**Background**

A regional grid operator's live-line crews work on 10 kV overhead lines from insulated boom trucks. They strip conductors, bring a lead into a clamp and tighten its bolt, all by hand and within reach of the line. The operator wants a two-armed robot that does this work from the boom's platform while the crew stays clear, with a wheeled stand for the depot. It needs 60 a year.

**Goals**

- Each arm carries a 6.5 kg tool, its weight taken at the tool's drive, and reaches 1.25 m from the shoulder to that drive.
- Shoulders turn at 100°/s or more, wrists at 150°/s.
- Each arm drives its tool with 2.5 N m steadily and 5 N m briefly, at 100 rpm.
- Six tools travel along, three for each arm, and are changed without hands.
- It works for 3 hours at an average of 600 W, from its own 48 V supply.
- A stop, given at the robot or by radio, halts both arms and cuts their drive power within 1 s. Without power no arm may drop.

**Constraints**

- Work rules ask for 200 mm of insulation between tool and arm, proved at 50 kV for a minute. No conductor may leave the robot.
- Work is in dry weather. A shower on the way must do no harm.
- Robot and stand together weigh at most 190 kg and, parked, pass a 1.4 m gate.
- The platform has four pairs of M6 fixing points. The pairs are 320 mm apart across and 450 mm fore and aft, with 30 mm across between the points of a pair.
- On the road the platform shakes the robot with 0.5 g.
- Tool carriers bolt to a face to ISO 9409-1-50-4-M6.
- The maker is a machine-building shop. It has no hardened moulds, and two fitters assemble each robot with hand tools.

## Design

## What the tool's weight does to the arm

The hardest steady case is an arm held level at full stretch. The tool alone puts 6.5 × 9.81 × 1.41 = 90 N m on the shoulder. With the arm's own weight I estimate 236 N m at the shoulder, 132 at the elbow and 51 at the wrist, to be confirmed on the first arm. For the frame and the tool rack, the worst case is the road's 0.5 g.

## Choices that set the layout

| Question | Chosen | Rejected, and why |
|---|---|---|
| Where to insulate | a bare insulating rod between wrist and tool | shells alone: a wrist seam gives about 11 to 21 mm of path to metal, against 200 |
| First axis | upright, one for each arm | lying across the body: its motor would also have to hold the arm up; upright, only its bearing does |
| Joint sizes | three | large units at all three wrists: 11.6 kg more at 0.79 m or beyond is 90 N m, and the shoulder has 25 to spare |
| Reduction | 160:1 | 100:1: 2.4 × 100 × 0.68 = 163 N m, short of 236 |
| What carries the arms | an aluminium frame inside the body | the plastic body itself: it creeps and moves with warmth |

The links are 370 and 420 mm long. With the rod in line, the tool's drive is 370 + 420 + 43 + 581 = 1,414 mm from the shoulder axis. The forearm is set 137 mm to the side of the upper arm, so the elbow folds 159° either way. The base axes stand 564 mm apart. Parked with the forearms hanging, the robot is about 1.20 m wide over the wrists.

## Twelve joints from one pattern

Each joint has a frameless motor, a hollow strain wave reducer and a drive board in a T-shaped housing. Its lasting torque is the lower of the reducer's average limit and motor × 160 × 0.68.

| Joint | Needs, N m | Lasting | Peak | Reducer at full life |
|---|---|---|---|---|
| Shoulder (the base is alike) | 236 | 261 | 400 | 178 |
| Elbow | 132 | 140 | 229 | 87 |
| Wrists | 51 | 64 | 120 | 52 |

Full stretch is therefore a pose to hold, not to cycle in all day. The elbow is tightest: its spare 8 N m lets the tool's weight lie 8 / 64 = 0.12 m beyond the drive. At 120 and 180°/s the motors run at 3,200 and 4,800 rpm.

The base's crossed roller bearing takes the 236 N m as tilt. I count on a 580 N m rating, to be confirmed by the supplier. The upper arm tube is weakest at its spigot's screw holes: 236,000 / 23,000 mm³ = 10 MPa.

To hold the arm without power, a spring pushes a pin between the teeth of a bronze disc on the motor's shaft. The disc must hold 236 / 160 = 1.5 N m there. A wave spring clamps it, so that it slips if the pin drops at speed, to spare the reducer. At 1.2 times the load it holds too narrowly, so the springs must press harder, for 1.5 times: 1.5 × 132 = 198 N m at the elbow and 354 at the shoulder. In a slip at speed the reducer's own friction can raise this to about 198 / 0.68 = 291 and 354 / 0.68 = 521, above the reducers' own peaks of 229 and 484. The supplier must confirm that they bear this in a rare power loss, or larger ones must go in, and the slip has to be tested.

A 4 mm power cable and a 3 mm control cable run through the hollow shafts, inside a tube that also carries the output encoder's ring. No cable hangs outside the links. Only the camera's short lead loops round the rod unit.

## The rod that keeps the line out

The rod is 38 mm glass-epoxy tube with a 30 mm bore. Outside, 229 mm lie bare between clamp and sleeve. Inside, 213 mm lie between two lip seals that keep the bore dry. At the screw holes just inside the clamp the tool bends it with 64 N × 0.38 m = 24 N m, or 24,000 / 2,810 = 9 MPa.

A 12 mm glass-epoxy shaft turns inside it. At 6 N m it sees 6,000 / (π × 12³ / 16 − 4 × 12² / 6) = 25 MPa of shear at the hole for its 4 mm pin. A bought gear motor gives 3 N m lasting, 6 peak, at 120 rpm. Three dogs on a tool lock behind the ring at the rod's end. When the tool slides into the rack, the rack's pins work the levers that free it.

## A frame that doesn't lean on plastic

The arms stand on a 20 mm deck on four slotted posts. Side panels brace the posts, and a 6 mm floor plate ties their feet. The body bolts stand 50 mm from the posts' centres. On the road, 0.5 g tips the parked robot and its tools with about 0.5 × 191 × 9.81 × 0.65 = 610 N m. The arms' overhang adds some 200 and the six tools in the rack 6 × 64 × 0.57 = 220. A front post then presses with 1,030 / 0.33 / 2 + 191 × 9.81 / 4 = 2.03 kN. Over the 20 mm from bolt to post this bends a 60 mm strip of plate, less its bolt hole, to 40,600 / 320 = 127 MPa, against about 240 at yield but some 95 in fatigue. The plate must become 8 mm thick, which brings this down to 71 MPa. Sideways no panel braces the posts, so their end joints must be worked out too.

In the rack, 0.5 g pulls each tool forward with 6.5 × 0.5 × 9.81 = 32 N, against a 10 N ball detent and friction. Each station needs a positive catch for the road.

Sleeves carry the bolts' pull past the plastic tub to two skids, whose ends fit the platform's fixings or the stand. The hood stands on the deck, so the tub's movement can't close the 3 mm gaps under the shoulders.

## Shapes without hardened moulds

| Pieces | Material | Process | What it asks of the shape |
|---|---|---|---|
| Joint housings, elbow bends | aluminium A356 | sand casting, then boring | one core; seats for reducer, stator and bearing bored from one side |
| Output flanges, rotor shafts | aluminium 7075-T6 | turning | round forms, drilled |
| Link tubes, arm feet | aluminium 6061-T6 | turning | spigots or sockets, clocked by a pin |
| Shoulder, upper arm and forearm shells | ABS | vacuum forming | halves parted on the barrels' axes; drafted ends |
| Wrist shells, liners, caps | PA12 | laser sintering | ribs and laps printed in |
| Rods and inner shafts | filament-wound GRP | sawing and drilling | plain lengths, lacquered |
| Tub, hood | HDPE | rotomoulding | 5 mm wall, 8 mm edges, openings routed |
| Panels, nose, doors | ABS | laser cutting, hot bending, routing | flat sheet and plate |
| Deck | aluminium 6061-T6 | routing | pockets from one side |
| Posts and stand | aluminium 6063-T6 | sawing | square cuts, cross holes |
| Shelves, side panels | aluminium 5052-H32 | laser cutting, bending | single bends |

## Power and stopping

Two 48 V, 20 Ah packs hold 1,920 Wh; the job takes 600 × 3 = 1,800. Once aged by a tenth they fall short, so they must become 25 Ah packs: 0.8 × 2 × 25 × 48 = 1,920 Wh when worn, at the cost of about 3.4 kg. At 195 × 115 × 240 mm instead of 170 × 115 × 220 they still pass the doorways, which are 126 wide and 260 high. Stop button and radio receiver both act on a safety relay. The motors are to halt the arms within 0.4 s; whether their peak torque is enough at full speed, load and stretch has yet to be worked out. At 0.5 s the relay opens both contactors and drops the pins into standing discs.

## Putting it together and getting back in

The fitters build the stand, then bumper and tub, then lower the frame in and add shelves, sill and deck. Batteries go in through the lower doorways before the doors are hung. Base joints and hood follow, then the arms from the base outward; each joint's cover closes once its cables are connected. The upper arms come with their shells on; the other shells, the rack and the rod units come last. The rods are only screwed in, so they come off for their routine test.

## Check against the brief

| Target | Verdict |
|---|---|
| 6.5 kg tool at full stretch | to be tested: within lasting torque by estimate; a heat run must confirm it |
| Reach 1.25 m | met, 1.41 m |
| 100 and 150°/s | to be tested; rated 120 and 180 |
| Tool drive | to be tested; rated 3 and 6 N m at 120 rpm, but one M4 set screw on a flat passes the torque to the inner shaft's coupling; work out its hold at 6 N m, and add a cross pin if it falls short |
| Six tools, changed without hands | room for six; changing to be tested |
| 3 h at 600 W | to be tested; 3.2 h from full packs, little left for ageing; the larger packs give 3.2 h when worn |
| Stop within 1 s; no drop | to be tested; brake estimated at 1.2 times the load, 1.5 with the stronger springs, if the reducers bear their slip |
| 200 mm insulation | met, 213 mm at the shortest |
| 50 kV for a minute | to be tested on every rod |
| No conductor leaves the robot | met in work; the charge socket is for the depot |
| Shower | to be tested; foam seals and louvres, no IP rating; the motor clamps' vents are open and need covers on the way |
| 190 kg | to be weighed; estimate 170, or 173 with the larger packs |
| 1.4 m gate | met, about 1.20 m |
| Platform fixings, ISO tool face | met: M6 pairs 320 by 450 mm apart, 30 mm within a pair; four M6 on a 50 mm circle, 31.5 mm bore; on a flat platform the bolts squeeze the rubber feet by 2 mm |
| 0.5 g on the road | not shown: the floor plate sees about 127 MPa, again and again, and the racked tools lack catches; to be tested after both changes |
| 60 a year, two fitters, hand tools, no hardened moulds | no process above needs a hardened mould; hours and lifts to be measured on the first robot |

Still open, or for the shop to mind:

- The wrists' seams are no main insulation, so the wrists, and the bare motor clamps beyond them, must keep the working clearance from conductors. The controller must enforce this with a keep-out zone round each conductor that lidar and cameras find, to be tested on a dead line.
- The joints have no hard stops; limits lie in the controller. A fault there could tear the cables or strike the body, so the limits must be safety-rated, or stops added.
- After a power loss at speed, the brake pins need inspection. A bent one could drop an arm, so at each start the controller must test every brake against its motor.
- Some tapped holes end so close beyond their screws that they need bottoming taps.
- Rails, rack plates and skids keep raw cut edges. They can cut hands and must be deburred.

To the operator: neither these changes nor the stronger springs, larger packs, thicker floor plate, tool catches and vent covers are in the model that follows. All must be made before any robot is released.

design.py (build123d, millimetres) builds the pieces and their assembly, and ends with product, the parts list, where each made piece names the folder of its shop programs. Its other words: bodies: what moves as one, the first standing still; joins: how the copies of a body hold; joints: a tree, each at 0 in the pose drawn; couples: gears, screws, belts and cables; cables: drawn only; order: each copy with the way it comes from, and how far; show: about six seconds of the product at work; yearly: how many are made in a year; spec: the ratings, loads, sizes and flows of such a product; drives: what moves each axis; tools: tool points with their payload. Part 1 of 5:

FILE: design.py
"""Dual-arm live-line work robot on its service stand: two six-axis arms in insulating shells, each with a driven insulating rod."""
import functools
import math
from collections import defaultdict
from types import SimpleNamespace as Sizes

from build123d import *


# ---------------------------------------------------------------- screws; those in metal go in with medium thread locker
CLEARANCE = {3: 3.4, 4: 4.5, 5: 5.5, 6: 6.6, 8: 9}
COUNTERBORE = {3: 6.5, 4: 8, 5: 9.5, 6: 11, 8: 15}
PITCH = {3: 0.5, 4: 0.7, 5: 0.8, 6: 1, 8: 1.25, 10: 1.5}
CAP_HEAD = {3: 5.5, 4: 7, 5: 8.5, 6: 10, 8: 13}  # ISO 4762
SUNK_HEAD, SUNK_FLAT, SUNK_ROUND = 2.24, 0.1, 0.6  # ISO 10642 head in diameters; how deep it lies in a flat and in a round face
TAPPING_D, TAPPING_PILOT, TAPPING_CLEAR, TAPPING_HEAD = 3.5, 2.7, 4, 7.5
INSERT_D, INSERT_L, WASHER, LOCK_NUT = 5, 5, (9, 4.3, 0.8), (7, 3.2, 5)  # all M4: heat-set insert, ISO 7089 and ISO 10511

# ---------------------------------------------------------------- arm layout
BASE_X, BASE_Y, SHOULDER_Z = 282, -70, 1182  # where axes 1 and 2 cross
SHOULDER_OFFSET, UPPER_ARM, ELBOW_OFFSET, FOREARM, WRIST_OFFSET = 180, 370, 137, 420, 124
ARM_YAW, UPPER_RISE, FOREARM_DROP = 28, 9, 62.5  # the parked pose, degrees

# ---------------------------------------------------------------- joint modules
# z runs along the axis toward the output, from the reducer's seat; x runs along the side neck.
WIDE = Sizes(bore=90, od=102, depth=17, angles=(45, 75, 105, 135), m=6, at=9, length=16, tube_od=92, tube_bore=78, tube_screw=12, key=15, key_seat=5.5, key_depth=6.5)  # spigot joints of modules and tubes
NARROW = Sizes(bore=70, od=82, depth=13, angles=(22.5, 67.5, 112.5, 157.5), m=4, at=6.5, length=12, tube_od=72, tube_bore=60, tube_screw=10, key=0, key_seat=5, key_depth=5.7)
PILOT_PLAY, SPIGOT_PLAY, GLUE_GAP, LEAD_IN = 0.04, 0.07, 0.06, 0.5
KEY_D, KEY_L, KEY_AT, KEY_NOTCH = 5, 10, 4, (5.06, 7, 2)  # the pin in each spigot, and its notch in the socket's mouth: width, depth and corner radius
SEAL_CORD, SEAL_SKIRT, SEAL_GAP, SEAL_GROOVE, SEAL_LAND = 2, 7, 0.25, (1.75, 2.7), 1.4  # greased O-ring between output flange and reducer: gland's depth and width
BEARING_PLAY, BEARING_SEAT = 0.024, 7.5  # H7, and deeper than the bearing: its outer ring finds its own place before the retaining compound sets
COLLAR, PILOT_LIP, FLANGE_PLATE, BARREL_WALL, BULKHEAD, BAY_DEPTH, BAY_D, END_D = 4, 0.7, 8, 6, 9, 30, 82, 98
WINDING_GAPS = 1.5, 2  # from the winding's ends to the reducer and to the bulkhead
TUBE_D, TUBE_BORE, TUBE_JOURNAL, TUBE_EDGE, SHAFT_BORE, BEARING_W = 19, 15, 17, 0.3, 21, 7
TUBE_BEARING, TUBE_BUSH = (23, 4), (13, 6, 22, 1)  # bearing 6703: diameter and width; the cables' bush: bore, length, and its flange's diameter and thickness
COVER_T, COVER_SPIGOT, COVER_PCD, COVER_SCREWS = 3, 2.5, 89, 4
COVER_BORE, COVER_DISH, COVER_SKIN, COVER_CROWN, COVER_GAP = 80, 4, 1.5, 74, 0.5  # the cover is dished over the brake and the cables; its gap to the forearm's liner
GASKET_D, GASKET_T, GASKET_SEAT = 95, 1, 0.8  # squeezed by a fifth when the cover meets the housing
STANDOFF, BOARD_D, BOARD_T, BOARD_BORE, BOARD_PCD, BOARD_ANGLES = 12, 79, 1.6, 21, 70, (45, 135, 225, 315)
CABLE_NOTCH, BRAKE_NOTCH = (29, 22), (19.5, 17)  # radius at which each begins, and its width
DISC_T, DISC_D, DISC_ROOT, DISC_TEETH, DISC_PCDS, RING_HUB = 1.5, 62, 52, 6, (28, 35.5), 1.5
MOTOR_RING, OUTPUT_RING = (43, 51, 3), (27, 4)  # magnetic tracks: bore, diameter, height; diameter, height
MOTOR_READER_R, MOTOR_READER_H, OUTPUT_READER_R = 23.5, 4.5, 17
BRAKE_PIN_R, BRAKE_PIN_TIP, BRAKE_STROKE, BRAKE_FOOT, BRAKE_SCREWS = 28.5, 3.5, 3, 4, ((-34.5, 11), (-34.5, -11))
DISC_PLAY, CLUTCH_H, CLUTCH_FREE, CLUTCH_W, CLUTCH_WAVES = 0.3, 3, 3.7, 2.3, 5  # the wave spring that presses the disc: fitted, free, and across its rim
LEAD_HOLE, PLUG_H, POWER_D, SIGNAL_D, LEAD_D = 5.5, 9, 4, 3, 2.5
TERMINAL_MOUTH, TERMINAL_H = 4, 3  # where a wire enters a screw terminal: from its middle, and above the board
PLUGS = {"motor": (21.5, 0), "neck power": (21.5, 10.5), "neck bus": (20, -14), "tube power": (2.5, 33), "tube bus": (-18, -15), "brake": (-31, 15)}  # on the board
RATIO, EFFICIENCY, GEAR_SCREWS, ROTOR_SCREWS = 160, 0.68, 12, 6


def joint_size(name, gear, motor, **own):
    j = Sizes(name=name, gear=gear, motor=motor, **own)
    j.input = gear.out_z + 1 - gear.length
    j.stack = -(gear.depth + WINDING_GAPS[0] + (motor.length - motor.stack) / 2)
    j.wall = -(gear.depth + sum(WINDING_GAPS) + motor.length)
    j.floor = j.wall - BULKHEAD
    j.end = j.floor - BAY_DEPTH
    j.shaft_end = j.wall - BEARING_W - CLUTCH_H - DISC_T
    j.board = j.floor - STANDOFF
    j.tube_end = j.board - 7
    j.collar = gear.out_z + COLLAR
    j.collar_d = max(j.spigot.od, gear.body + 8)
    j.face = j.collar + j.spigot.depth - 0.5
    j.out_seat = gear.out_z + j.out_screw - 1.25 * gear.out_m
    j.groove = gear.out_z - SEAL_SKIRT + SEAL_LAND
    j.lasting = min(gear.average, math.floor(motor.torque * RATIO * EFFICIENCY))  # N m at the joint: what reducer and motor both bear without a pause
    j.peak = min(gear.peak, math.floor(motor.peak * RATIO * EFFICIENCY))
    return j


# A motor's torque is what it gives without a pause in its shut housing, under the insulating shell.
LARGE = joint_size(
    "Large", Sizes(size=32, od=147, flange=11, pcd=132, m=5, body=115, depth=32.5, out_z=25, length=65.5, bore=36, shaft=44, out_d=97, out_pcd=72, out_n=12,
                   out_m=5, in_d=54, in_pcd=45, in_m=4, rated=178, average=281, peak=484, grams=(3060, 900, 400)),
    Sizes(od=100, stack=30, length=42, gap_d=75, bore=62, rim=2.5, slots=24, poles=28, torque=2.4, peak=3.68, grams=(895, 317)),
    spigot=WIDE, neck_z=69, neck=82, throat=42, rim=16, journal=35, bearing_d=47, disc_pcd=DISC_PCDS[0], flange_screw=20, out_screw=16, disc_screw=6, lead_r=38, lead_d=4,
    clutch=225, speed=120)
MEDIUM = joint_size(
    "Medium", Sizes(size=25, od=115, flange=9, pcd=102, m=4, body=90, depth=27.5, out_z=21, length=55.5, bore=29, shaft=35, out_d=76, out_pcd=57, out_n=12,
                    out_m=4, in_d=42, in_pcd=35.5, in_m=3, rated=87, average=140, peak=229, grams=(1428, 420, 190)),
    Sizes(od=85, stack=24, length=35, gap_d=63, bore=51, rim=2.2, slots=18, poles=20, torque=1.4, peak=2.5, grams=(547, 198)),
    spigot=WIDE, neck_z=68, neck=79, throat=35, rim=13, journal=45, bearing_d=58, disc_pcd=DISC_PCDS[1], flange_screw=16, out_screw=12, disc_screw=50, lead_r=36, lead_d=3,
    clutch=100, speed=180)
SMALL = joint_size(
    "Small", Sizes(size=20, od=95, flange=8, pcd=84, m=3, body=74, depth=25.5, out_z=19, length=51.5, bore=21, shaft=26, out_d=62, out_pcd=46, out_n=8,
                   out_m=4, in_d=34, in_pcd=28, in_m=3, rated=52, average=64, peak=120, grams=(938, 276, 120)),
    Sizes(od=70, stack=15, length=25, gap_d=51, bore=40, rim=2, slots=18, poles=20, torque=0.6, peak=2, grams=(263, 98)),
    spigot=NARROW, neck_z=43, neck=58, throat=41, rim=13, journal=35, bearing_d=47, disc_pcd=DISC_PCDS[0], flange_screw=16, out_screw=12, disc_screw=40, lead_r=34.5, lead_d=3,
    clutch=55, speed=180)
JOINTS = (LARGE, LARGE, MEDIUM, SMALL, SMALL, SMALL)
LARGE_ROTOR_SCREW, LARGE_ROTOR_GRIP, MEDIUM_ROTOR_HOLE = 12, 8, 3.8  # the medium shaft's long holes are wider than usual for M3

# ---------------------------------------------------------------- links
BEND_MOUTH, BEND_NECK, BEND_BALL = ELBOW_OFFSET - MEDIUM.neck_z - MEDIUM.collar, 75, 35
UPPER_TUBE, FOREARM_TUBE = UPPER_ARM - LARGE.neck - MEDIUM.neck, FOREARM - BEND_NECK - SMALL.neck  # between the shoulders
FOOT_D, FOOT_H, FOOT_PLATE, FOOT_PCD, FOOT_BOLTS, FOOT_PILOT, FOOT_BORE = 140, 99, 12, 120, 6, 60, 40
FOOT_DOWEL, FOOT_DOWEL_ANGLE = (8, 20), 30

# ---------------------------------------------------------------- arm shells
SHELL_WALL, TEE_WALL, SPLIT, SEAM_GAP, BLEND, CAP_T, BOND, END_DRAFT = 3, 2, 0.2, 1.5, 15, 2.2, 0.15, 1.5  # the formed shells' closed ends have draft
SHOULDER_R, UPPER_R, ELBOW_R, FOREARM_R, WRIST_R = 89, 64, 76, 54, 59
SHOULDER_SEAM, ELBOW_SEAM, WRIST_SEAM = 87, 73, 62  # from the neck's axis to the turning seam
# Closed ends of the barrels: the face's distance from the neck's axis, the bevel's slope, the face's radius, tilt and shift, and the cap's tongue
SHOULDER_END = Sizes(radius=SHOULDER_R, at=83, slope=0.37, face=62, tilt=0, shift=0, tongue=70, tip=38)
ELBOW_END = Sizes(radius=ELBOW_R, at=60, slope=0.35, face=60, tilt=15, shift=12, tongue=56, tip=35)
WRIST_1_END = Sizes(radius=WRIST_R, at=76, slope=0.35, face=43, tilt=0, shift=0, tongue=42, tip=24)
BASE_END = Sizes(radius=SHOULDER_R, at=97, slope=0.4, face=74, tilt=0, shift=0)
WRIST_2_END = Sizes(radius=WRIST_R, at=68, slope=0.8, face=54, tilt=0, shift=0)
WRIST_3_END = Sizes(radius=WRIST_R, at=63, slope=0.3, face=42, tilt=4, shift=0)
BASE_SKIRT, WRIST_SKIRT, WRIST_LIP, NECK_STEP, NECK_BLEND, RIM_ROUND = 93, 68, 14, 1.5, 12, 6
# The forearm's bend: inner point, outer point (x, z) and half width of each section
BEND_ROWS = (((76, 62), (-76, 62), 76), ((76.5, 59), (-73, 32), 74), ((78.5, 57), (-58, -6), 68), ((82, 55.5), (-27, -37), 61),
             ((88, 54.5), (20, -52), 56), ((96, 54), (66, -54), 54), ((105, 54), (105, -54), 54))
BEND_SLANT = (0, 0, 0.5, 0.6, 0.3, 0, 0)  # more wall at the inner point, where a section meets the skin at a slant
UPPER_RIBS, FOREARM_RIBS, RIB_W, RIB_INSET, BLOCK_INSET, BOSS_GRIP = (102, 268), (118, 222, 326), 12, 13, 21, 5
ELBOW_BLOCKS, WRIST_BLOCKS, SHOULDER_BLOCKS, SHOULDER_BLOCK_Z, SHOULDER_RIB_Z = (19, -18), (-61,), (-40, 40), -78, 15
TEE_RIB_Z, TEE_LAP, SHELL_SCREW, PILOT_DEPTH = -48.5, 10, 16, 13
LAP, LAP_T, LAP_ROOT, LAP_GAP, SCREW_PLUG = 20, 1.5, 10, 0.3, (7.9, 6)  # the strip behind each seam: how far it runs under the other half and in its own
UPPER_LINER_JOINT, FOREARM_LINER_JOINT, ELBOW_LINER_TOP = 185, 170, 52  # the elbow's sleeve begins where its liner ends
LINING, RIB_SUNK = SHELL_WALL + 0.2, 0.1  # wall and glue line; a liner seats on its strip, and its ribs lie a little lower
LAP_ROOM = LINING + LAP_T + LAP_GAP

# ---------------------------------------------------------------- rod unit: z as in the sixth joint, x toward the camera
TOOL_DISC, TOOL_DISC_D, TOOL_FACE = 49, 78, 54
ISO_D, ISO_PCD, ISO_BORE, ISO_PIN, ISO_START = 63, 50, 31.5, 6, 22.5  # ISO 9409-1-50-4-M6
GUARD_D, GUARD_END = 86, 45
ADAPTER_DISC, ADAPTER_D, ADAPTER_BORE, ADAPTER_GRIP = 60, 80, 24, 11
DRIVE = Sizes(bore=76, od=89, depth=12, angles=(45, 135), m=4, at=6, length=12)
DRIVE_TOP, DRIVE_END, DRIVE_FLOOR, DRIVE_CABLE, DRIVE_DRAIN = 65, 115, 6, (29, 11), (88, 55)  # the drains' z and angle
CLAMP_W, CLAMP_END, CLAMP_SCREWS, VENTS, VENT, CLAMP_SPARE = 44, 211, 16.5, (122, 132, 142), (26, 5), (8, 160)
MOTOR_D, MOTOR_L, MOTOR_FACE, MOTOR_WALL, MOTOR_PILOT, MOTOR_PCD, MOTOR_SHAFT, MOTOR_SHAFT_END = 36, 72, 172, 5, 22, 28, 8, 194
ROD_D, ROD_BORE, ROD_START, ROD_END, ROD_SCREWS = 38, 30, 181, 500, (188, 204)
ROD_SEAL, ROD_SEALS, ADAPTER_SEAL = 7, (223, 443), (52, 62)  # lip seals that keep the insulating length of the bore dry, and the cables' seal
INNER_D, INNER_START, INNER_END = 12, 196, 569
SHAFT_COUPLING, SET_SCREWS = (180, 222, 20), (ROD_SCREWS[0], 216)  # from, to and diameter
SLEEVE_D, SLEEVE_TOP, SLEEVE_FLANGE, SLEEVE_END, SLEEVE_FLANGE_D, SLEEVE_SCREWS = 52, 440, 527, 537, 76, ((472, 90), (472, 270), (456, 0), (456, 180))
LOCK_RING_T, LOCK_RING_GAP, LOCK_RING_D, LOCK_HUB_D, LOCK_BORE, LOCK_PCD, LOCK_NOTCH, PLUNGER_PCD, PLUNGER_START = 10, 5, 68, 56, 29, 43, 14, 64, 60
SOCKET_D, SOCKET_STEM, SOCKET_HEAD, SOCKET_END, SOCKET_PIN, SOCKET_SLOT, SOCKET_BEARING = 34, 20, 554, 581, 562, (8, 9), 32
BOX_DEPTH, BOX_END, BOX_WALL, BOX_SCREWS, BOX_CABLE_Z = 34, 228, 2.5, ((16, 156), (-16, 181)), 204
CAMERA, CAMERA_TILT, CAMERA_AT, CAMERA_SCREWS = (27, 42, 58), 28, (28, 162), ((-14, 40), (14, 40))  # thick, wide, long; x and z of its upper inner edge
WEDGE, WEDGE_SCREWS = (172, 206), ((16, 181), (-16, 181))

# ---------------------------------------------------------------- body
FRONT, BACK = -270, 130
BODY_WALL, BODY_EDGE, PANEL_T = 5, 8, 3
TUB_HALF, TUB_FLOOR, TUB_TOP, TUB_CHAMFER, TUB_RIM = 291, 167, 885, 20, 17
CHIN_HALF, CHIN_FOOT, CHIN_BROW, CHIN_TOP, CHIN_OUT = 259, 676, 721, 742.5, 53
HOOD_HALF, HOOD_FRONT_HALF, HOOD_INSET, HOOD_SWEEP, HOOD_FLOOR, HOOD_BROW, HOOD_TOP, HOOD_SLOPE = 366, 339, 4, 75, 900, 998, 1055, 45
SILL_T, SILL_FOAM, TOP_T, TOP_RUN, TOWER_SEAM = 5, 10, 5, 28, (980, 1.2, 0.6)
ROOF, SILL = HOOD_TOP - TOP_T, HOOD_FLOOR - SILL_T
ROOF_OPENING, PILLAR_YS, LIFTING_EYE_Y = ((140, -170, 12), (140, 70, 12), (30, 70, 8), (30, 107, 8)), (-205, 104), -128
TOWER_IN, TOWER_CHAMFER, TOWER_TOP, LID_T, LID_HOLE = 166, 26, 1081, 5, 130
TOWER_OPENING, LID_SCREWS = (-100, 77, 92), ((-60, 160), (30, 160))  # x from and to, and half length; screws: all from axis 1
HOOD_SCREWS = (322, 125)  # x, and y from the middle
BAND_HALF, BAND_TOP, BAND_DIP, BAND_STEP = 333, 983, 974, 200
BAND_SCREWS = ((-115, 955), (115, 955), (-285, 918), (285, 918))  # the outer two lie behind the cheeks
PANEL_TOP_HALF, PANEL_FOOT_HALF, PANEL_FOOT, PANEL_CORNER, PANEL_BEND, PANEL_SCREWS = 200, 153, 424, 38, 6, ((-80, 436), (80, 436), (-170, 630), (170, 630))
BUMPER_T, BUMPER_WINDOW, KICK_TOP, KICK_HALF, KICK_FOOT_HALF = 12, (240, 280), 204, 242, 259
FOOT_BLOCK, FOOT_BLOCKS, FOOT_GRIP = (38, 50, 22), (254, 170), 9
NOSE_FRONT, NOSE_HALF, NOSE_FLOOR, NOSE_TOP, NOSE_CHAMFER, NOSE_T, NOSE_BEND = -382, 232, 743, 882, 17, 4, 5
NOSE_PANEL_FOOT, NOSE_PANEL_BACK, NOSE_LEDGE, NOSE_CABLE_Z = 797, -350, 10, 835
FRAME_W, FRAME_PROUD, CHEEK_HALF, CHEEK_TOP, CHEEK_BROW, CHEEK_CROWN, CHEEK_SWEEP, CHEEK_JOWL, CHEEK_WALL = 23, 5, 322, 931, 872, -305, 32, 798, 3
FRAME_SCREWS, CHEEK_SCREWS = ((243, 775), (243, 850)), ((-335, 815), (-290, 815), (-295, 890))
STRIP, STRIP_Z, SIDE_STRIP, NOSE_SCOOP = (5, 2), 791, (748, 862), (150, 771, 1.5)  # the scoop's half width, top and depth
LIDAR_X, LIDAR_Z, LIDAR_FRONT, LIDAR_D, LIDAR_L, LIDAR_STEM, LIDAR_FLAT, LIDAR_FOOT = -154, 962, -346, 76, 58, 25, 22, 47
LIDAR_SCREWS, LIDAR_FOOT_SCREWS, LIDAR_BRACKET_T, LIDAR_FOOT_H, LIDAR_PLATE = ((-27, -19), (27, -19)), (24, 39), 5, 15, (50, 56, 6)
LIDAR_CABLE_Y = -288
LIDAR_STEM_X, LIDAR_STEM_HOLE, LIDAR_STEM_SCREWS = 7.5, -55, (4, 11)  # the spare holes lie below the lidar's axis, the screws above the nose
WEATHER_Y, MAST_Y, MAST_H, ANTENNA_AT, STUD, STUD_L, STUD_ROOF = 25, 92, 85, (115, -45), 12, 14, 2
BUTTONS, BUTTON_Z, BUTTON_D = {"Reset button": -140, "Stop button": -50, "Power button": 50, "Release button": 140}, 1015, 22  # on the hood's back
INLETS, INLET_Z = {"Battery isolator": -100, "Charge socket": 70}, 820  # on the tub's back
DOOR_W, DOOR_T, DOOR_RIM, DOOR_RIB, DOOR_SKIN, DOOR_LAP, DOOR_OPEN, DOOR_WIDE = 146, 14, 14, 4, 5, 10, 85, 110
DOORS = {"Lower": Sizes(foot=186, height=280, rows=5, locks=(2,)), "Upper": Sizes(foot=480, height=394, rows=8, locks=(1, 6))}
HINGE_X, HINGE_Y, HINGE_INSET, HINGE_H, HINGE_R, HINGE_LEAF, HINGE_SCREWS, DOOR_GAP = 312.5, -53, 45, 40, 5, 20, (12, 12), 2
DOOR_FOAM = (7, 3)  # width and free thickness
LOCK_INSET, LOCK_D, LOCK_SCREWS, LOCK_CAM = 32, 16, 18, (34, 18, 3)
REAR_VENT = Sizes(heights=(310, 620), d=11, pitch=17, count=7, louvre=(140, 10), screws=63)  # the radiator's fan blows out through the lower field and draws in through the upper

# ---------------------------------------------------------------- tool rack
RACK_FRONT, RACK_BACK, RACK_TOP, RACK_T, RACK_IN, RACK_CORNER = -470, -378, 688, 10, 23, 300
RACK_WING, RACK_WING_ANGLE, RACK_STATIONS, WING_STATION, RACK_NOTCH, RACK_PINS = 190, 38, (75, 218), 120, (44, 28), (33, 16)
RACK_ARMS, RACK_ARM, RACK_ARM_END, RACK_KNOB_Y, RACK_SPACER, RACK_ARM_SCREWS = (146, 284), (28, 24), -465, -445, 6, 7
BEAM, BEAM_BACK, BEAM_GRIP, NUT_PLATE, SLEEVE_OD, RACK_CABLE = (600, 20, 24), -276, 14, (56, 24, 10), 22, (100, 10)
RACK_PAD = (NUT_PLATE[0], 50, NUT_PLATE[2])
TONGUE, TONGUE_AT, TONGUE_BASE, TONGUE_SCREWS, TOOL_SENSOR = (36, 24, 6), 36, (72, 22), 27, (18, 16, 14)
RACK_RECESS, RACK_CHAMFER, DETENT_AT = (82, 4.3, 11), 11, 17  # the recess's width, depth and corner radius

# ---------------------------------------------------------------- frame and equipment
CELL, SLOT, SLOT_LIP, SLOT_WIDE, SLOT_DEEP, CORE_BORE, KEY_HOLE = 30, 8.2, 2.2, 16.5, 9.5, 6.8, 6.6  # slotted profile 30 x 60, slot 8
POST_X, POST_YS, FLOOR_T, FLOOR_HALF = 235, (-235, 95), 6, 270
DECK_TOP, DECK_T, DECK_POCKET, DECK_LOBE, DECK_CABLE, DECK_RIB, DECK_PASS = 985, 20, 15, 70, 50, 12, 5
DECK_CELL = (2 * (POST_X - CELL) - DECK_RIB) / 4, (POST_YS[1] - POST_YS[0] + CELL - DECK_RIB) / 3  # from rib to rib
SIDE_PANEL_T, SIDE_PANEL_SCREWS = 2, (200, 473, 700, 880, 945)
SHELF_T, SHELF_LIP, SHELF_HALF, SHELF_CABLE, HOSE_WAY = 4, 38, 262, (0, -180, 50), (0, -70, 26)
SHELVES = {"Battery": 190, "Controller": 495, "Power": 735}
UNIT_FOOT, UNIT_EAR, BATTERY_CLIP, CLIP_Y, CLIP_SCREWS = 4, 12, (76, 58, 10), -119, 19
UNITS = {  # shelf, size, places
    "Battery": ("Battery", (170, 115, 220), ((-125, -131), (125, -131))),
    "Radiator": ("Battery", (140, 45, 190), ((0, 45),)),
    "Coolant pump": ("Battery", (70, 60, 80), ((160, 20),)),
    "Arm controller": ("Controller", (170, 130, 90), ((-125, -110), (125, -110))),
    "Computer": ("Controller", (240, 100, 70), ((0, 15),)),
    "Contactor": ("Power", (50, 54, 58), ((-60, -110), (60, -110))),
    "Main fuse": ("Power", (60, 30, 28), ((-160, -130),)),
    "Auxiliary fuse": ("Power", (44, 28, 24), ((-160, -93),)),
    "Return bar": ("Power", (110, 30, 20), ((-140, -180),)),
    "24 V converter": ("Power", (130, 64, 38), ((-140, -40),)),
    "12 V converter": ("Power", (100, 50, 30), ((-140, 35),)),
    "Brake resistor": ("Power", (110, 40, 26), ((30, 40),)),
    "Radio": ("Power", (110, 60, 30), ((175, 30),)),
    "Fuse block": ("Power", (100, 40, 28), ((100, -180),)),
    "Safety relay": ("Power", (110, 60, 45), ((25, -20),)),
    "Stop receiver": ("Power", (56, 40, 30), ((208, -165),)),
}
STOP_BOARD, STOP_BOARD_AT, STOP_BOARD_INSET = (110, 80), (170, -90), 5
STOP_PLUGS = {"supply": (-36, 32), "relay": (0, 32), "lights": (34, 32), "coil 1": (-36, -32), "coil 2": (-16, -32), "left rack": (8, -32), "right rack": (32, -32),
              "computer": (48, 0)}

# ---------------------------------------------------------------- stand
STAND_TOP, STAND_HALF, STAND_FRONT, STAND_BACK, INNER_RAIL_X, TIE_Y = 135, 497, -672, 430, 160, -350
STAND_POST_YS, STAND_HEIGHT = (45, 385), 972
SKID, SKID_ENDS, SKID_GRIP, BODY_BOLT_X, BODY_SLEEVE = (70, 480, 20), 225, 12, 185, 14  # a body bolt stands beside the foot of each post
TUB_PLAY, BUMPER_PLAY = 4, 2  # on the sleeves' diameter, so that the plastics can grow and shrink
GUSSET, GUSSET_LEG, GUSSET_SCREW = 56, 4, 34
CASTOR_WHEEL, CASTOR_TRAIL, CASTOR_PLATE, CASTOR_HOLES, INNER_CASTORS = 80, 34, (60, 84, 4), (15, 33), (-350, -135)

UP = (Align.CENTER, Align.CENTER, Align.MIN)
DOWN = (Align.CENTER, Align.CENTER, Align.MAX)
X, Y, Z = Vector(1, 0, 0), Vector(0, 1, 0), Vector(0, 0, 1)


# ================================================================ helpers
def sin(angle):
    return math.sin(math.radians(angle))


def cos(angle):
    return math.cos(math.radians(angle))


def tan(angle):
    return math.tan(math.radians(angle))


def polar(r, angle):
    return r * cos(angle), r * sin(angle)


def ring_of(pcd, count, start=0):
    return [polar(pcd / 2, start + 360 * k / count) for k in range(count)]


def grid(xs, ys):
    return [(x, y) for x in xs for y in ys]


def both(value):
    return -value, value


def frame(origin, z_dir, x_dir=None):
    return Location(Plane(origin, x_dir=x_dir, z_dir=z_dir))


def outline(points, plane=Plane.XY):
    """A closed outline of straight lines; a third number rounds that corner."""
    with BuildSketch(plane) as sketch:
        with BuildLine():
            Polyline(*[p[:2] for p in points], close=True)
        make_face()
        for p in points:
            if len(p) > 2:
                fillet(sketch.vertices().sort_by_distance((*p[:2], 0))[0], p[2])
    return sketch.sketch


def turned(points, axis=Axis.Z):
    """A solid of revolution from (radius, z) about Z, or (x, radius) about X."""
    with BuildPart() as part:
        revolve(outline(points, Plane.XZ), axis)
    return part.part


def block(x, y, z):
    """A box between the given ends."""
    return Solid.make_box(abs(x[1] - x[0]), abs(y[1] - y[0]), abs(z[1] - z[0]), Plane((min(x), min(y), min(z))))


def rod(d, start, end):
    way = Vector(end) - Vector(start)
    return Solid.make_cylinder(d / 2, way.length, Plane(start, z_dir=way))


def hole(at, way, d, depth, tap=0, thread=0, sink=0, counterbore=None, ream=False, through=True):
    return Sizes(at=Vector(at), way=Vector(way).normalized(), d=d, depth=depth, tap=tap, thread=thread, sink=sink, counterbore=counterbore, ream=ream, through=through)


def tapped(at, way, m, depth, through=False):
    return hole(at, way, m - PITCH[m], depth if through else depth + 2 * PITCH[m], tap=m, thread=depth, through=through)


def clearance(at, way, m, depth, counterbore=0):
    return hole(at, way, CLEARANCE[m], depth, counterbore=(COUNTERBORE[m], counterbore) if counterbore else None)


def sunk(at, way, m, depth, recess=SUNK_FLAT):
    return hole(at, way, CLEARANCE[m], depth, sink=SUNK_HEAD * m + 2 * recess)


@functools.cache
def hole_shape(d, depth, tap, thread, sink, counterbore):
    points = [(0, 0)]
    if sink:
        points += [(sink / 2, 0), (d / 2, (sink - d) / 2)]
    elif counterbore:
        points += [(counterbore[0] / 2, 0), (counterbore[0] / 2, counterbore[1]), (d / 2, counterbore[1])]
    elif tap:
        points += [(tap / 2, 0), (tap / 2, thread)] + [(d / 2, thread)] * (thread < depth)
    else:
        points += [(d / 2, 0)]
    return turned(points + [(d / 2, depth)] * (thread < depth) + [(0, depth)])


def drill(holes):
    """Cuts a list of holes into the part that is being built."""
    add([frame(h.at, h.way) * hole_shape(h.d, h.depth, h.tap, h.thread, h.sink, h.counterbore) for h in holes], mode=Mode.SUBTRACT)


def radial(joint, mouth, inward, zero):
    """Place on the axis, and outward direction, of each screw round a spigot joint."""
    centre, side = Vector(mouth) + inward * joint.at, inward.cross(zero)
    return [(centre, zero * cos(a) + side * sin(a)) for angle in joint.angles for a in both(angle)]


def socket_holes(joint, mouth, inward, zero):
    return [sunk(c + out * joint.od / 2, -out, joint.m, (joint.od - joint.bore) / 2 + 0.5, SUNK_ROUND) for c, out in radial(joint, mouth, inward, zero)]


def spigot_holes(joint, shoulder, inward, zero, wall=0):
    depth = wall + 0.5 if wall else joint.length - (joint.od - joint.bore) / 2 + 1.5
    return [tapped(c + out * joint.bore / 2, -out, joint.m, depth, through=bool(wall)) for c, out in radial(joint, shoulder, inward, zero)]


def key_frame(joint, mouth, inward, zero):
    """On the axis at a spigot joint's mouth; z points into the socket, x at the pin that clocks it."""
    return frame(mouth, inward, zero * cos(joint.key) + inward.cross(zero) * sin(joint.key))


def key_hole(joint, shoulder, inward, zero, wall=0):
    plane = Plane(key_frame(joint, shoulder, inward, zero))
    return hole(plane.from_local_coords((joint.bore / 2, 0, KEY_AT)), -plane.x_dir, KEY_D, wall + 0.5 if wall else joint.key_depth, ream=True, through=bool(wall))


def key_notch(joint, mouth, inward, zero):
    with BuildPart() as notch:
        add(block((joint.bore / 2 - 3, joint.od / 2 + 3), both(KEY_NOTCH[0] / 2), (0, KEY_NOTCH[1])))
        fillet(notch.edges().filter_by(Axis.Z), KEY_NOTCH[2])
    return key_frame(joint, mouth, inward, zero) * notch.part


# ================================================================ joint modules
def barrel_outside(j):
    """The housing's barrel as (radius, z), from the reducer's seat back."""
    flange, front, middle = j.gear.od / 2 + 0.5, j.gear.body / 2 + BARREL_WALL, j.motor.od / 2 + BARREL_WALL
    waist = j.wall + (3 if middle < END_D / 2 else -2)
    return [(flange, 0), (flange, -j.rim), (front, -j.rim - 5), (front, -j.gear.depth - 1), (middle, -j.gear.depth - 9), (middle, waist), (END_D / 2, waist - 8), (END_D / 2, j.end)]


def barrel_seats(j):
    """The seats of reducer, stator and bearing, all bored from the front."""
    body, stator, bearing, shoulder = j.gear.body / 2 + 0.01, (j.motor.od + GLUE_GAP) / 2, (j.bearing_d + BEARING_PLAY) / 2, j.stack - j.motor.stack
    return [(body + LEAD_IN, 0), (body, -LEAD_IN), (body, -j.gear.depth - 0.5), (stator + LEAD_IN, -j.gear.depth - 0.5), (stator, -j.gear.depth - 1), (stator, shoulder),
            (stator - 1, shoulder), (stator - 1, j.wall), (bearing + LEAD_IN, j.wall), (bearing, j.wall - LEAD_IN), (bearing, j.wall - BEARING_SEAT),
            (bearing - 1.5, j.wall - BEARING_SEAT), (bearing - 1.5, j.floor)]


def neck_outside(j, extra=0):
    """The side neck as (x, radius): a throat that opens into the socket."""
    floor, r = j.neck - j.spigot.depth, j.spigot.od / 2
    return [(0, 0), (0, j.throat), *([(floor - 16, j.throat), (floor - 4, r)] if j.throat < r else []), (j.neck + extra, r), (j.neck + extra, 0)]


def neck_room(j, extra=0):
    """The cored cable way from the socket to the board's bay."""
    floor, r = j.neck - j.spigot.depth, j.spigot.bore / 2 - 2
    throat = min(j.throat - BARREL_WALL, r)
    front, middle = j.gear.body / 2 + BARREL_WALL, j.motor.od / 2 + BARREL_WALL
    with BuildPart() as room:
        add(Pos(0, 0, -j.neck_z) * turned([(10, 0), (10, throat), *([(floor - 13, throat), (floor - 1, r)] if throat < r else []), (j.neck + extra, r), (j.neck + extra, 0)], Axis.X))
        add(turned([(0, 0), (front - 0.5, 0), (front - 0.5, -j.gear.depth - 1), (middle - 0.5, -j.gear.depth - 9), (middle - 0.5, j.wall - 2),
                    (min(middle, END_D / 2) - 0.5, j.floor + 2), (BAY_D / 2 - 3, j.floor + 2), (BAY_D / 2 - 3, j.end), (0, j.end)]), mode=Mode.SUBTRACT)
    return room.part


def housing_holes(j):
    front = [tapped((x, y, 0), -Z, j.gear.m, j.flange_screw - j.gear.flange + 1) for x, y in ring_of(j.gear.pcd, GEAR_SCREWS, 15)]
    back = [tapped((x, y, j.end + GASKET_SEAT), Z, 3, 7.5) for x, y in ring_of(COVER_PCD, COVER_SCREWS, 45)]
    floor = [tapped((x, y, j.floor), Z, 3, 6.5) for x, y in [polar(BOARD_PCD / 2, a) for a in BOARD_ANGLES] + list(BRAKE_SCREWS)]
    leads = [hole((j.lead_r, 0, j.floor), Z, LEAD_HOLE, BULKHEAD + 3, through=False)]
    return Sizes(front=front, back=back + floor + leads, socket=socket_holes(j.spigot, (j.neck, 0, -j.neck_z), -X, Z))


def socket_bore(joint):
    """(depth from the mouth, radius) of a socket."""
    r = joint.bore / 2
    return [(-1, 0), (-1, r + LEAD_IN + 1), (LEAD_IN, r), (joint.depth, r), (joint.depth, 0)]


def make_housing(j):
    holes, seat = housing_holes(j), j.end + GASKET_SEAT
    with BuildPart() as housing:
        add(turned([(0, 0), *barrel_outside(j), (0, j.end)]))
        add(Pos(0, 0, -j.neck_z) * turned(neck_outside(j), Axis.X))
        add(neck_room(j), mode=Mode.SUBTRACT)
        add(turned([(0, 0), *barrel_seats(j), (BAY_D / 2, j.floor), (BAY_D / 2, seat + LEAD_IN), (BAY_D / 2 + LEAD_IN, seat), (0, seat)]), mode=Mode.SUBTRACT)
        add(make_tube(GASKET_D + 0.5, 0, j.end, seat), mode=Mode.SUBTRACT)
        add(Pos(0, 0, -j.neck_z) * turned([(j.neck - depth, r) for depth, r in socket_bore(j.spigot)], Axis.X), mode=Mode.SUBTRACT)
        add(make_tube(END_D + 2, 0, j.end - 20, j.end), mode=Mode.SUBTRACT)
        add(key_notch(j.spigot, (j.neck, 0, -j.neck_z), -X, Z), mode=Mode.SUBTRACT)
        drill(holes.front + holes.back + holes.socket)
        add(Solid.make_cone(LEAD_HOLE / 2, 0.25, 1.5, Plane((j.lead_r, 0, j.wall + 3))), mode=Mode.SUBTRACT)  # the lead hole ends in the drill's point
    return housing.part


def flange_inside(j):
    """The output flange's side toward the reducer: the seal's skirt, pilot lip, relief for the input shaft and seat of the encoder tube."""
    z, skirt, pilot, relief, tube = j.gear.out_z, j.gear.body / 2 + SEAL_GAP, (j.gear.out_d + PILOT_PLAY) / 2, j.gear.shaft / 2 + 1.5, (TUBE_JOURNAL + PILOT_PLAY) / 2
    return [(skirt + 0.3, z - SEAL_SKIRT), (skirt, z - SEAL_SKIRT + 0.3), (skirt, z - PILOT_LIP), (pilot + 0.3, z - PILOT_LIP), (pilot, z - PILOT_LIP + 0.3), (pilot, z), (relief, z),
            (relief, z + 2), (tube + TUBE_EDGE, z + 2), (tube, z + 2 + TUBE_EDGE), (tube, z + FLANGE_PLATE)]


def flange_profile(j, tool=False):
    """Inside from the reducer, inside from the face, and outside from the face."""
    z, r = j.gear.out_z, (j.spigot.bore - SPIGOT_PLAY) / 2
    if tool:
        cup = [((ISO_BORE + 0.02) / 2 + LEAD_IN, TOOL_FACE), ((ISO_BORE + 0.02) / 2, TOOL_FACE - LEAD_IN), ((ISO_BORE + 0.02) / 2, z + FLANGE_PLATE)]
        outside = [(ISO_D / 2 - LEAD_IN, TOOL_FACE), (ISO_D / 2, TOOL_FACE - LEAD_IN), (ISO_D / 2, TOOL_DISC), (TOOL_DISC_D / 2, TOOL_DISC), (TOOL_DISC_D / 2, j.collar)]
    else:
        radius = (j.gear.out_pcd - COUNTERBORE[j.gear.out_m]) / 2 - 2
        cup = [(radius, j.face), (radius, z + FLANGE_PLATE)]
        outside = [(r - 1, j.face), (r, j.face - 1), (r, j.collar)]
    return Sizes(inside=flange_inside(j), cup=cup, outside=outside + [(j.collar_d / 2, j.collar), (j.collar_d / 2, z - SEAL_SKIRT)])


def flange_holes(j, tool=False):
    top = TOOL_FACE if tool else j.face
    axial = [clearance((x, y, top), -Z, j.gear.out_m, top - j.gear.out_z, top - j.out_seat) for x, y in ring_of(j.gear.out_pcd, j.gear.out_n)]
    if not tool:
        return Sizes(axial=axial, radial=spigot_holes(j.spigot, (0, 0, j.collar), Z, X) + [key_hole(j.spigot, (0, 0, j.collar), Z, X)])
    axial += [tapped((x, y, top), -Z, 6, 11) for x, y in ring_of(ISO_PCD, 4, ISO_START)]
    return Sizes(axial=axial + [hole((*polar(ISO_PCD / 2, ISO_START + 45), top), -Z, ISO_PIN, 8, ream=True, through=False)], radial=[])


def make_output_flange(j, tool=False):
    profile, holes = flange_profile(j, tool), flange_holes(j, tool)
    with BuildPart() as flange:
        revolve(outline(profile.inside + profile.cup[::-1] + profile.outside, Plane.XZ))
        add(make_tube(j.gear.body + 2 * SEAL_GROOVE[0], 0, j.groove, j.groove + SEAL_GROOVE[1]), mode=Mode.SUBTRACT)
        drill(holes.axial + holes.radial)
    return flange.part


def shaft_profile(j):
    front, seat, journal, pilot = j.stack + 5, (j.motor.bore - 0.04) / 2, (j.journal + 0.01) / 2, (j.gear.in_d + 0.02) / 2
    outside = [(journal - LEAD_IN, j.shaft_end), (journal, j.shaft_end + LEAD_IN), (journal, j.wall), (journal + 1.5, j.wall), (journal + 1.5, j.wall + 1),
               (seat - LEAD_IN, j.wall + 1), (seat, j.wall + 1.5), (seat, front - 3), (seat + 2, front - 3), (seat + 2, front)]
    race, floor = (TUBE_BEARING[0] - 0.01) / 2, j.shaft_end + TUBE_BEARING[1]
    return Sizes(outside=outside, inside=[(pilot + LEAD_IN, front), (pilot, front - LEAD_IN), (pilot, j.input), (SHAFT_BORE / 2, j.input)],
                 bearing=[(race + 0.2, j.shaft_end), (race, j.shaft_end + 0.2), (race, floor), (SHAFT_BORE / 2, floor)])


def shaft_holes(j):
    if j is not LARGE:
        d = MEDIUM_ROTOR_HOLE if j is MEDIUM else CLEARANCE[3]
        return [hole((x, y, j.shaft_end), Z, d, j.input - j.shaft_end) for x, y in ring_of(j.disc_pcd, ROTOR_SCREWS, 30 * (j is MEDIUM))]
    length = j.input - j.wall
    return ([clearance((x, y, j.wall), Z, 4, length, length - LARGE_ROTOR_GRIP) for x, y in ring_of(j.gear.in_pcd, ROTOR_SCREWS, 30)]
            + [tapped((x, y, j.shaft_end), Z, 3, 8) for x, y in ring_of(j.disc_pcd, ROTOR_SCREWS)])


def make_rotor_shaft(j):
    profile = shaft_profile(j)
    with BuildPart() as shaft:
        revolve(outline(profile.outside + profile.inside + profile.bearing[::-1], Plane.XZ))
        drill(shaft_holes(j))
    return shaft.part


def make_tube(od, bore, start, end):
    with BuildPart() as tube:
        with BuildSketch(Plane.XY.offset(start)):
            Circle(od / 2)
            if bore:
                Circle(bore / 2, mode=Mode.SUBTRACT)
        extrude(amount=end - start)
    return tube.part


def encoder_tube_ends(j):
    """Outside and mouth of both ends, each from its tip. The front is bonded into the output flange up to its shoulder; the back slides in the rotor shaft's bearing."""
    r, bore = (TUBE_JOURNAL - 0.01) / 2, TUBE_BORE / 2
    return [Sizes(outside=[(r - TUBE_EDGE, tip), (r, tip + way * TUBE_EDGE), (r, shoulder), (TUBE_D / 2, shoulder)], mouth=[(bore + TUBE_EDGE, tip), (bore, tip + way * TUBE_EDGE)])
            for tip, shoulder, way in ((j.gear.out_z + FLANGE_PLATE, j.gear.out_z + 2, -1), (j.tube_end, j.shaft_end + TUBE_BEARING[1] + 1, 1))]


def make_encoder_tube(j):
    front, back = encoder_tube_ends(j)
    return turned(front.mouth[::-1] + front.outside + back.outside[::-1] + back.mouth)


def make_tube_bush():
    """Lines the mouth of the encoder tube, z = 0, where it turns against the cables."""
    bore, length, flange, thick = TUBE_BUSH
    seat = (TUBE_BORE + 0.08) / 2
    return turned([(bore / 2, -thick, 0.9), (flange / 2, -thick), (flange / 2, 0), (seat, 0), (seat, length - thick - LEAD_IN), (seat - 0.3, length - thick), (bore / 2, length - thick)])


def make_brake_disc(journal):
    """A wave spring presses it on the encoder ring's hub. It holds 1.2 times a full load at full stretch with no help from the reducer's friction;
    when the pin drops at speed it slips before the reducer's peak torque is reached."""
    with BuildPart() as disc:
        with BuildSketch():
            with PolarLocations(DISC_ROOT / 2, DISC_TEETH, 30):
                Rectangle(12, 9)
            Circle(DISC_D / 2, mode=Mode.INTERSECT)
            Circle(DISC_ROOT / 2)
            Circle((journal + DISC_PLAY) / 2, mode=Mode.SUBTRACT)
        extrude(amount=DISC_T)
    return disc.part


def cover_profile():
    spigot, rise = BAY_D / 2 - 0.1, COVER_DISH + COVER_SKIN - COVER_T
    return Sizes(outside=[(spigot - LEAD_IN, COVER_SPIGOT), (spigot, COVER_SPIGOT - LEAD_IN), (spigot, 0), (END_D / 2, 0), (END_D / 2, -COVER_T)],
                 crown=[(COVER_CROWN / 2, -COVER_T - rise), (COVER_CROWN / 2 + rise, -COVER_T)],
                 inside=[(COVER_BORE / 2, COVER_SPIGOT), (COVER_BORE / 2, 0), (COVER_BORE / 2 - COVER_DISH, -COVER_DISH)])


def cover_holes():
    return [sunk((x, y, -COVER_T), Z, 3, COVER_T) for x, y in ring_of(COVER_PCD, COVER_SCREWS, 45)]


def make_joint_cover():
    profile = cover_profile()
    with BuildPart() as cover:
        revolve(outline([(0, -COVER_DISH), *profile.inside[::-1], *profile.outside, *profile.crown[::-1], (0, -COVER_DISH - COVER_SKIN)], Plane.XZ))
        drill(cover_holes())
    return cover.part


def make_cover_gasket():
    with BuildPart() as gasket:
        with BuildSketch():
            Circle(GASKET_D / 2)
            Circle(BAY_D / 2, mode=Mode.SUBTRACT)
            with PolarLocations(COVER_PCD / 2, COVER_SCREWS, 45):
                Circle(CLEARANCE[3] / 2, mode=Mode.SUBTRACT)
        extrude(amount=GASKET_T)
    return gasket.part


def board_holes():
    """The board lies face down in its housing, so its y runs against the housing's."""
    return [polar(BOARD_PCD / 2, -a) for a in BOARD_ANGLES]


def make_drive_board():
    with BuildPart() as board:
        with BuildSketch():
            Circle(BOARD_D / 2)
            for side, (start, width) in ((1, CABLE_NOTCH), (-1, BRAKE_NOTCH)):
                with Locations((side * (start + 15), 0)):
                    RectangleRounded(30, width, 1.5, mode=Mode.SUBTRACT)
            Circle(BOARD_BORE / 2, mode=Mode.SUBTRACT)
            with Locations(board_holes()):
                Circle(1.6, mode=Mode.SUBTRACT)
        extrude(amount=BOARD_T)
    return board.part


# ---------------------------------------------------------------- bought parts of the modules
def output_threads(j):
    return [((x, y, j.gear.out_z), (x, y, j.gear.out_z - 1.5 * j.gear.out_m)) for x, y in ring_of(j.gear.out_pcd, j.gear.out_n)]


def input_threads(j):
    return [((x, y, j.input), (x, y, j.input + 5.2)) for x, y in ring_of(j.gear.in_pcd, ROTOR_SCREWS, 30 * (j is not SMALL))]

def make_reducer_housing(j):
    g = j.gear
    with BuildPart() as case:
        add(turned([(g.shaft / 2 + 0.45, -g.depth), (g.body / 2 - 0.8, -g.depth), (g.body / 2, 0.8 - g.depth), (g.body / 2, 0), (g.od / 2, 0), (g.od / 2, g.flange),
                    (g.body / 2, g.flange), (g.body / 2, g.out_z - 1.8), (g.body / 2 - 0.8, g.out_z - 1), (g.out_d / 2 + 0.45, g.out_z - 1), (g.out_d / 2 + 0.45, 2), (g.shaft / 2 + 0.45, 2)]))
        drill([clearance((x, y, g.flange), -Z, g.m, g.flange) for x, y in ring_of(g.pcd, GEAR_SCREWS, 15)])
    return case.part


def make_reducer_output(j):
    g = j.gear
    with BuildPart() as disc:
        add(make_tube(g.out_d, g.shaft + 0.9, 2.3, g.out_z))
        add([rod(g.out_m, *ends) for ends in output_threads(j)], mode=Mode.SUBTRACT)
    return disc.part


def make_reducer_input(j):
    g = j.gear
    with BuildPart() as shaft:
        add(turned([(g.bore / 2, j.input), (g.in_d / 2, j.input), (g.in_d / 2, -g.depth - 0.4), (g.shaft / 2, -g.depth - 0.4), (g.shaft / 2, g.out_z + 1), (g.bore / 2, g.out_z + 1)]))
        add([rod(g.in_m, *ends) for ends in input_threads(j)], mode=Mode.SUBTRACT)
    return shaft.part


def make_stator(j):
    m = j.motor
    coil, outer, inner, back = (m.length - m.stack) / 2, m.od / 2 - m.rim, m.gap_d / 2 + 1.3, j.stack - m.stack
    with BuildPart() as stator:
        add(turned([(m.gap_d / 2, j.stack), (inner, j.stack), (inner, j.stack + coil), (outer - 1.5, j.stack + coil), (outer, j.stack + coil - 1.5), (outer, j.stack), (m.od / 2, j.stack),
                    (m.od / 2, back), (outer, back), (outer, back - coil + 1.5), (outer - 1.5, back - coil), (inner, back - coil), (inner, back), (m.gap_d / 2, back)]))
        with Locations((0, 0, j.stack + coil), (0, 0, back - coil)):
            with PolarLocations((outer + inner) / 2, m.slots):  # gaps between the coils
                Box(outer - inner + 2, 1, coil * 1.5, mode=Mode.SUBTRACT)
    return stator.part


def make_rotor(j):
    m = j.motor
    with BuildPart() as rotor:
        add(make_tube(m.gap_d - 1.2, m.bore, j.stack - m.stack - 2, j.stack + 2))
        chamfer(rotor.edges().filter_by(GeomType.CIRCLE).sort_by(SortBy.RADIUS)[:2], 0.3)
        with Locations((0, 0, j.stack - m.stack / 2)):
            with PolarLocations(m.gap_d / 2 - 0.6, m.poles):  # gaps between the magnets
                Box(4, 0.5, m.stack + 4, mode=Mode.SUBTRACT)
    return rotor.part


def make_bearing_ring(bore, od, outer, width=BEARING_W):
    middle = (bore + od) / 2
    seat, track, edge = (od / 2, middle / 2 + 0.1, -0.3) if outer else (bore / 2, middle / 2 - 0.1, 0.3)
    return turned([(track, 0), (seat + edge, 0), (seat, 0.3), (seat, width - 0.3), (seat + edge, width), (track, width)])


def make_o_ring(bore):
    with BuildPart() as ring:
        Torus((bore + SEAL_CORD) / 2, SEAL_CORD / 2)
    return ring.part


def make_motor_encoder_ring():
    bore, od, height = MOTOR_RING
    with BuildPart() as ring:
        add(make_tube(od, SHAFT_BORE, 0, RING_HUB))
        add(make_tube(od, bore, RING_HUB, RING_HUB + height))
        drill([clearance((x, y, RING_HUB), -Z, 3, RING_HUB) for x, y in ring_of(DISC_PCDS[0], ROTOR_SCREWS) + ring_of(DISC_PCDS[1], ROTOR_SCREWS, 30)])
    return ring.part


def make_clutch_spring(j):  # drawn at its fitted height, with square waves
    bore = j.journal + DISC_PLAY
    with BuildPart() as spring:
        add(make_tube(bore + 2 * CLUTCH_W, bore, 0, CLUTCH_H))
        for z, start in ((0, 0), (CLUTCH_H, 180 / CLUTCH_WAVES)):
            with Locations((0, 0, z)):
                with PolarLocations(bore / 2, CLUTCH_WAVES, start):
                    Box(12, bore / 4, CLUTCH_H, mode=Mode.SUBTRACT)
    return spring.part


def make_encoder_reader(height):
    with BuildPart() as reader:
        Box(5, 8, height, align=UP)
    return reader.part


def make_output_encoder_ring():
    """Its hub clamps on the encoder tube, and comes off to free the board."""
    return make_tube(OUTPUT_RING[0], TUBE_JOURNAL - 0.01, 0, OUTPUT_RING[1])


def make_brake_solenoid():
    """Stands on the bay's floor (z = 0) and reaches over the brake disc; its pin is drawn withdrawn, as with the power on."""
    with BuildPart() as solenoid:
        with BuildSketch():
            Circle(BAY_D / 2 - 1)
            Circle(DISC_D / 2 + 1, mode=Mode.SUBTRACT)
            with Locations((-BAY_D / 2, 0)):
                Rectangle(40, 30, mode=Mode.INTERSECT)
        extrude(amount=-BRAKE_FOOT)
        add(block((-39, -33), both(7), (-BRAKE_FOOT, -9)))
        add(block((-39, -21), both(7), (-9, -29)))
        add(rod(4.2, (-BRAKE_PIN_R, 0, -8), (-BRAKE_PIN_R, 0, -30)), mode=Mode.SUBTRACT)
        drill([clearance((x, y, 0), -Z, 3, BRAKE_FOOT) for x, y in BRAKE_SCREWS])
    return solenoid.part


def make_brake_pin():
    with BuildPart() as pin:
        add(rod(4, (-BRAKE_PIN_R, 0, -BRAKE_PIN_TIP), (-BRAKE_PIN_R, 0, -32)))
    return pin.part


def make_standoff(m=3, across=5.5, length=STANDOFF):
    with BuildPart() as standoff:
        with BuildSketch():
            RegularPolygon(across / 2, 6, major_radius=False, rotation=30)
        extrude(amount=length)
        add(rod(m, (0, 0, 0), (0, 0, -2 * m)))
        add(rod(m, (0, 0, length), (0, 0, length - 2 * m)), mode=Mode.SUBTRACT)
    return standoff.part


# ================================================================ links
def link_tube_profile(joint, length):
    """One end of a link tube, from its tip to the middle."""
    r, tip = (joint.bore - SPIGOT_PLAY) / 2, length + joint.depth - 0.5
    return [(r - 1, tip), (r, tip - 1), (r, length), (joint.tube_od / 2, length)]


def link_tube_holes(joint, length):
    wall = (joint.bore - joint.tube_bore) / 2
    return [h for z, way in ((0, -Z), (length, Z)) for h in (*spigot_holes(joint, (0, 0, z), way, X, wall), key_hole(joint, (0, 0, z), way, X, wall))]


def make_link_tube(joint, length):
    end = link_tube_profile(joint, length)
    points = [(joint.tube_bore / 2, end[0][1]), *end]
    with BuildPart() as tube:
        revolve(outline(points + [(r, length - z) for r, z in points[::-1]], Plane.XZ))
        drill(link_tube_holes(joint, length))
    return tube.part


def bend_body(wall, extra=0):
    """The elbow bend, outside or (with a wall) its core."""
    ball = BEND_BALL - wall
    wide, narrow = (WIDE.bore / 2 - 2, NARROW.bore / 2 - 2) if wall else (WIDE.od / 2, NARROW.od / 2)
    with BuildPart() as body:
        with BuildSketch(Plane.XZ):
            with BuildLine():
                CenterArc((0, 0), ball, -90, 90)
                Polyline((ball, 0), (wide, BEND_MOUTH - WIDE.depth - 5), (wide, BEND_MOUTH + extra), (0, BEND_MOUTH + extra), (0, -ball))
            make_face()
        revolve()
        add(turned([(0, 0), (0, ball - 1), (BEND_BALL, narrow), (BEND_NECK + extra, narrow), (BEND_NECK + extra, 0)], Axis.X))
    return body.part


def bend_holes():
    return socket_holes(WIDE, (0, 0, BEND_MOUTH), -Z, X) + socket_holes(NARROW, (BEND_NECK, 0, 0), -X, Z)


def make_elbow_bend():
    with BuildPart() as bend:
        add(bend_body(0))
        add(bend_body(BARREL_WALL, 1), mode=Mode.SUBTRACT)
        add(turned([(r, BEND_MOUTH - depth) for depth, r in socket_bore(WIDE)]), mode=Mode.SUBTRACT)
        add(turned([(BEND_NECK - depth, r) for depth, r in socket_bore(NARROW)], Axis.X), mode=Mode.SUBTRACT)
        add([key_notch(WIDE, (0, 0, BEND_MOUTH), -Z, X), key_notch(NARROW, (BEND_NECK, 0, 0), -X, Z)], mode=Mode.SUBTRACT)
        drill(bend_holes())
    return bend.part


def foot_profile():
    bore, pilot = WIDE.bore / 2, (FOOT_PILOT - GLUE_GAP) / 2
    return Sizes(outside=[(WIDE.od / 2, FOOT_H), (WIDE.od / 2, FOOT_PLATE), (FOOT_D / 2, FOOT_PLATE), (FOOT_D / 2, 0)],
                 under=[(pilot - LEAD_IN, -3), (pilot, -2.5), (pilot, 0)],
                 inside=[(bore + LEAD_IN, FOOT_H), (bore, FOOT_H - LEAD_IN), (bore, FOOT_H - WIDE.depth), (bore - 2, FOOT_H - WIDE.depth), (bore - 2, FOOT_PLATE),
                         (FOOT_BORE / 2, FOOT_PLATE), (FOOT_BORE / 2, -3)])


def foot_dowel():
    return polar(FOOT_PCD / 2, FOOT_DOWEL_ANGLE)


def foot_holes():
    return Sizes(axial=[clearance((x, y, FOOT_PLATE), -Z, 8, FOOT_PLATE) for x, y in ring_of(FOOT_PCD, FOOT_BOLTS)], radial=socket_holes(WIDE, (0, 0, FOOT_H), -Z, X),
                 dowel=[hole((*foot_dowel(), 0), Z, FOOT_DOWEL[0] + 0.03, FOOT_PLATE, ream=True)])


def make_arm_foot():
    profile, holes = foot_profile(), foot_holes()
    with BuildPart() as foot:
        revolve(outline(profile.outside + profile.under[::-1] + profile.inside[::-1], Plane.XZ))
        add(key_notch(WIDE, (0, 0, FOOT_H), -Z, X), mode=Mode.SUBTRACT)
        drill(holes.axial + holes.radial + holes.dowel)
    return foot.part


# ================================================================ arm shells
# Each lies in its joint's frame, with the origin where the neck's axis crosses the barrel's. Half A (y > 0) takes the screws' heads; on the forearm and the second wrist, half B does.
# The half with the heads carries a strip that laps under the other, which is closed on a bead of silicone; a silicone plug covers each screw.
def end_place(end, draft):
    return Pos(0, 0, -end.at) * Rot(0, end.tilt, 0) * Pos(end.shift, 0, 0) * Rot(draft, 0, 0)


def beyond_end(end, wall, draft=0):
    """All that lies beyond a barrel's closed end."""
    face, reach = end.face - wall * math.tan(math.atan(end.slope) / 2), end.radius + end.shift + 9
    return end_place(end, draft) * turned([(0, wall), (face, wall), (reach, wall + (reach - face) * end.slope), (reach + 30, -120), (0, -120)])


def crossings(part):
    return part.edges().filter_by(GeomType.BSPLINE)


def bevel_rims(part):
    """Where the ends' bevels meet the barrels."""
    planes = [edge for face in part.faces().filter_by(GeomType.PLANE) for edge in face.edges()]
    return [edge for face in part.faces().filter_by(GeomType.CONE) for edge in face.edges() if edge not in planes and edge.geom_type != GeomType.LINE]


def side_half(side):
    return block(both(700), (side * SPLIT, side * 200), both(200))


def far_end(end, wall, x):
    """The same for the barrel at a link's far end, whose neck points back along -x."""
    return Pos(x, 0, 0) * Rot(0, 0, 180) * beyond_end(end, wall, -END_DRAFT)


@functools.cache
def shoulder_body(wall, past=0, parting=SPLIT):
    with BuildPart() as body:
        add(Rot(0, 0, -90) * make_tube(2 * (SHOULDER_R - wall), 0, -130, 130))
        add(rod(2 * (SHOULDER_R - NECK_STEP - wall), (0, 0, 0), (130, 0, 0)))
        fillet(crossings(body), NECK_BLEND + wall)
        add(block((-200, SHOULDER_OFFSET - SHOULDER_SEAM - SEAM_GAP + past), (parting, 200), (-200, BASE_SKIRT + past)), mode=Mode.INTERSECT)
        add(beyond_end(BASE_END, wall, END_DRAFT), mode=Mode.SUBTRACT)
        if not wall:
            fillet(bevel_rims(body), SHELL_WALL)
    return body.part


@functools.cache
def upper_arm_body(wall, past=0, parting=SPLIT):
    with BuildPart() as body:
        add(Rot(0, 0, 180) * make_tube(2 * (SHOULDER_R - wall), 0, -100, 120))
        add(Pos(UPPER_ARM, 0, 0) * make_tube(2 * (ELBOW_R - wall), 0, -100, 120))
        add(Rot(-90, 0, 0) * rod(2 * (UPPER_R - wall), (0, 0, 0), (UPPER_ARM, 0, 0)))
        fillet(crossings(body), BLEND + wall)
        add(block(both(700), (parting, 200), (-200, SHOULDER_SEAM + past)), mode=Mode.INTERSECT)
        add([beyond_end(SHOULDER_END, wall, END_DRAFT), far_end(ELBOW_END, wall, UPPER_ARM)], mode=Mode.SUBTRACT)
        fillet(bevel_rims(body), RIM_ROUND - wall)
    return body.part


def bend_sections(wall):
    sections = []
    for (inner, outer, half), slant in zip(BEND_ROWS, BEND_SLANT):
        a, b = Vector(inner[0], 0, inner[1]), Vector(outer[0], 0, outer[1])
        a -= (a - b).normalized() * (slant if wall else 0)
        with BuildSketch(Plane((a + b) / 2, x_dir=a - b, z_dir=(a - b).cross(Y))) as section:
            Ellipse((a - b).length / 2 - wall, half - wall)
        sections.append(section.sketch)
    return sections
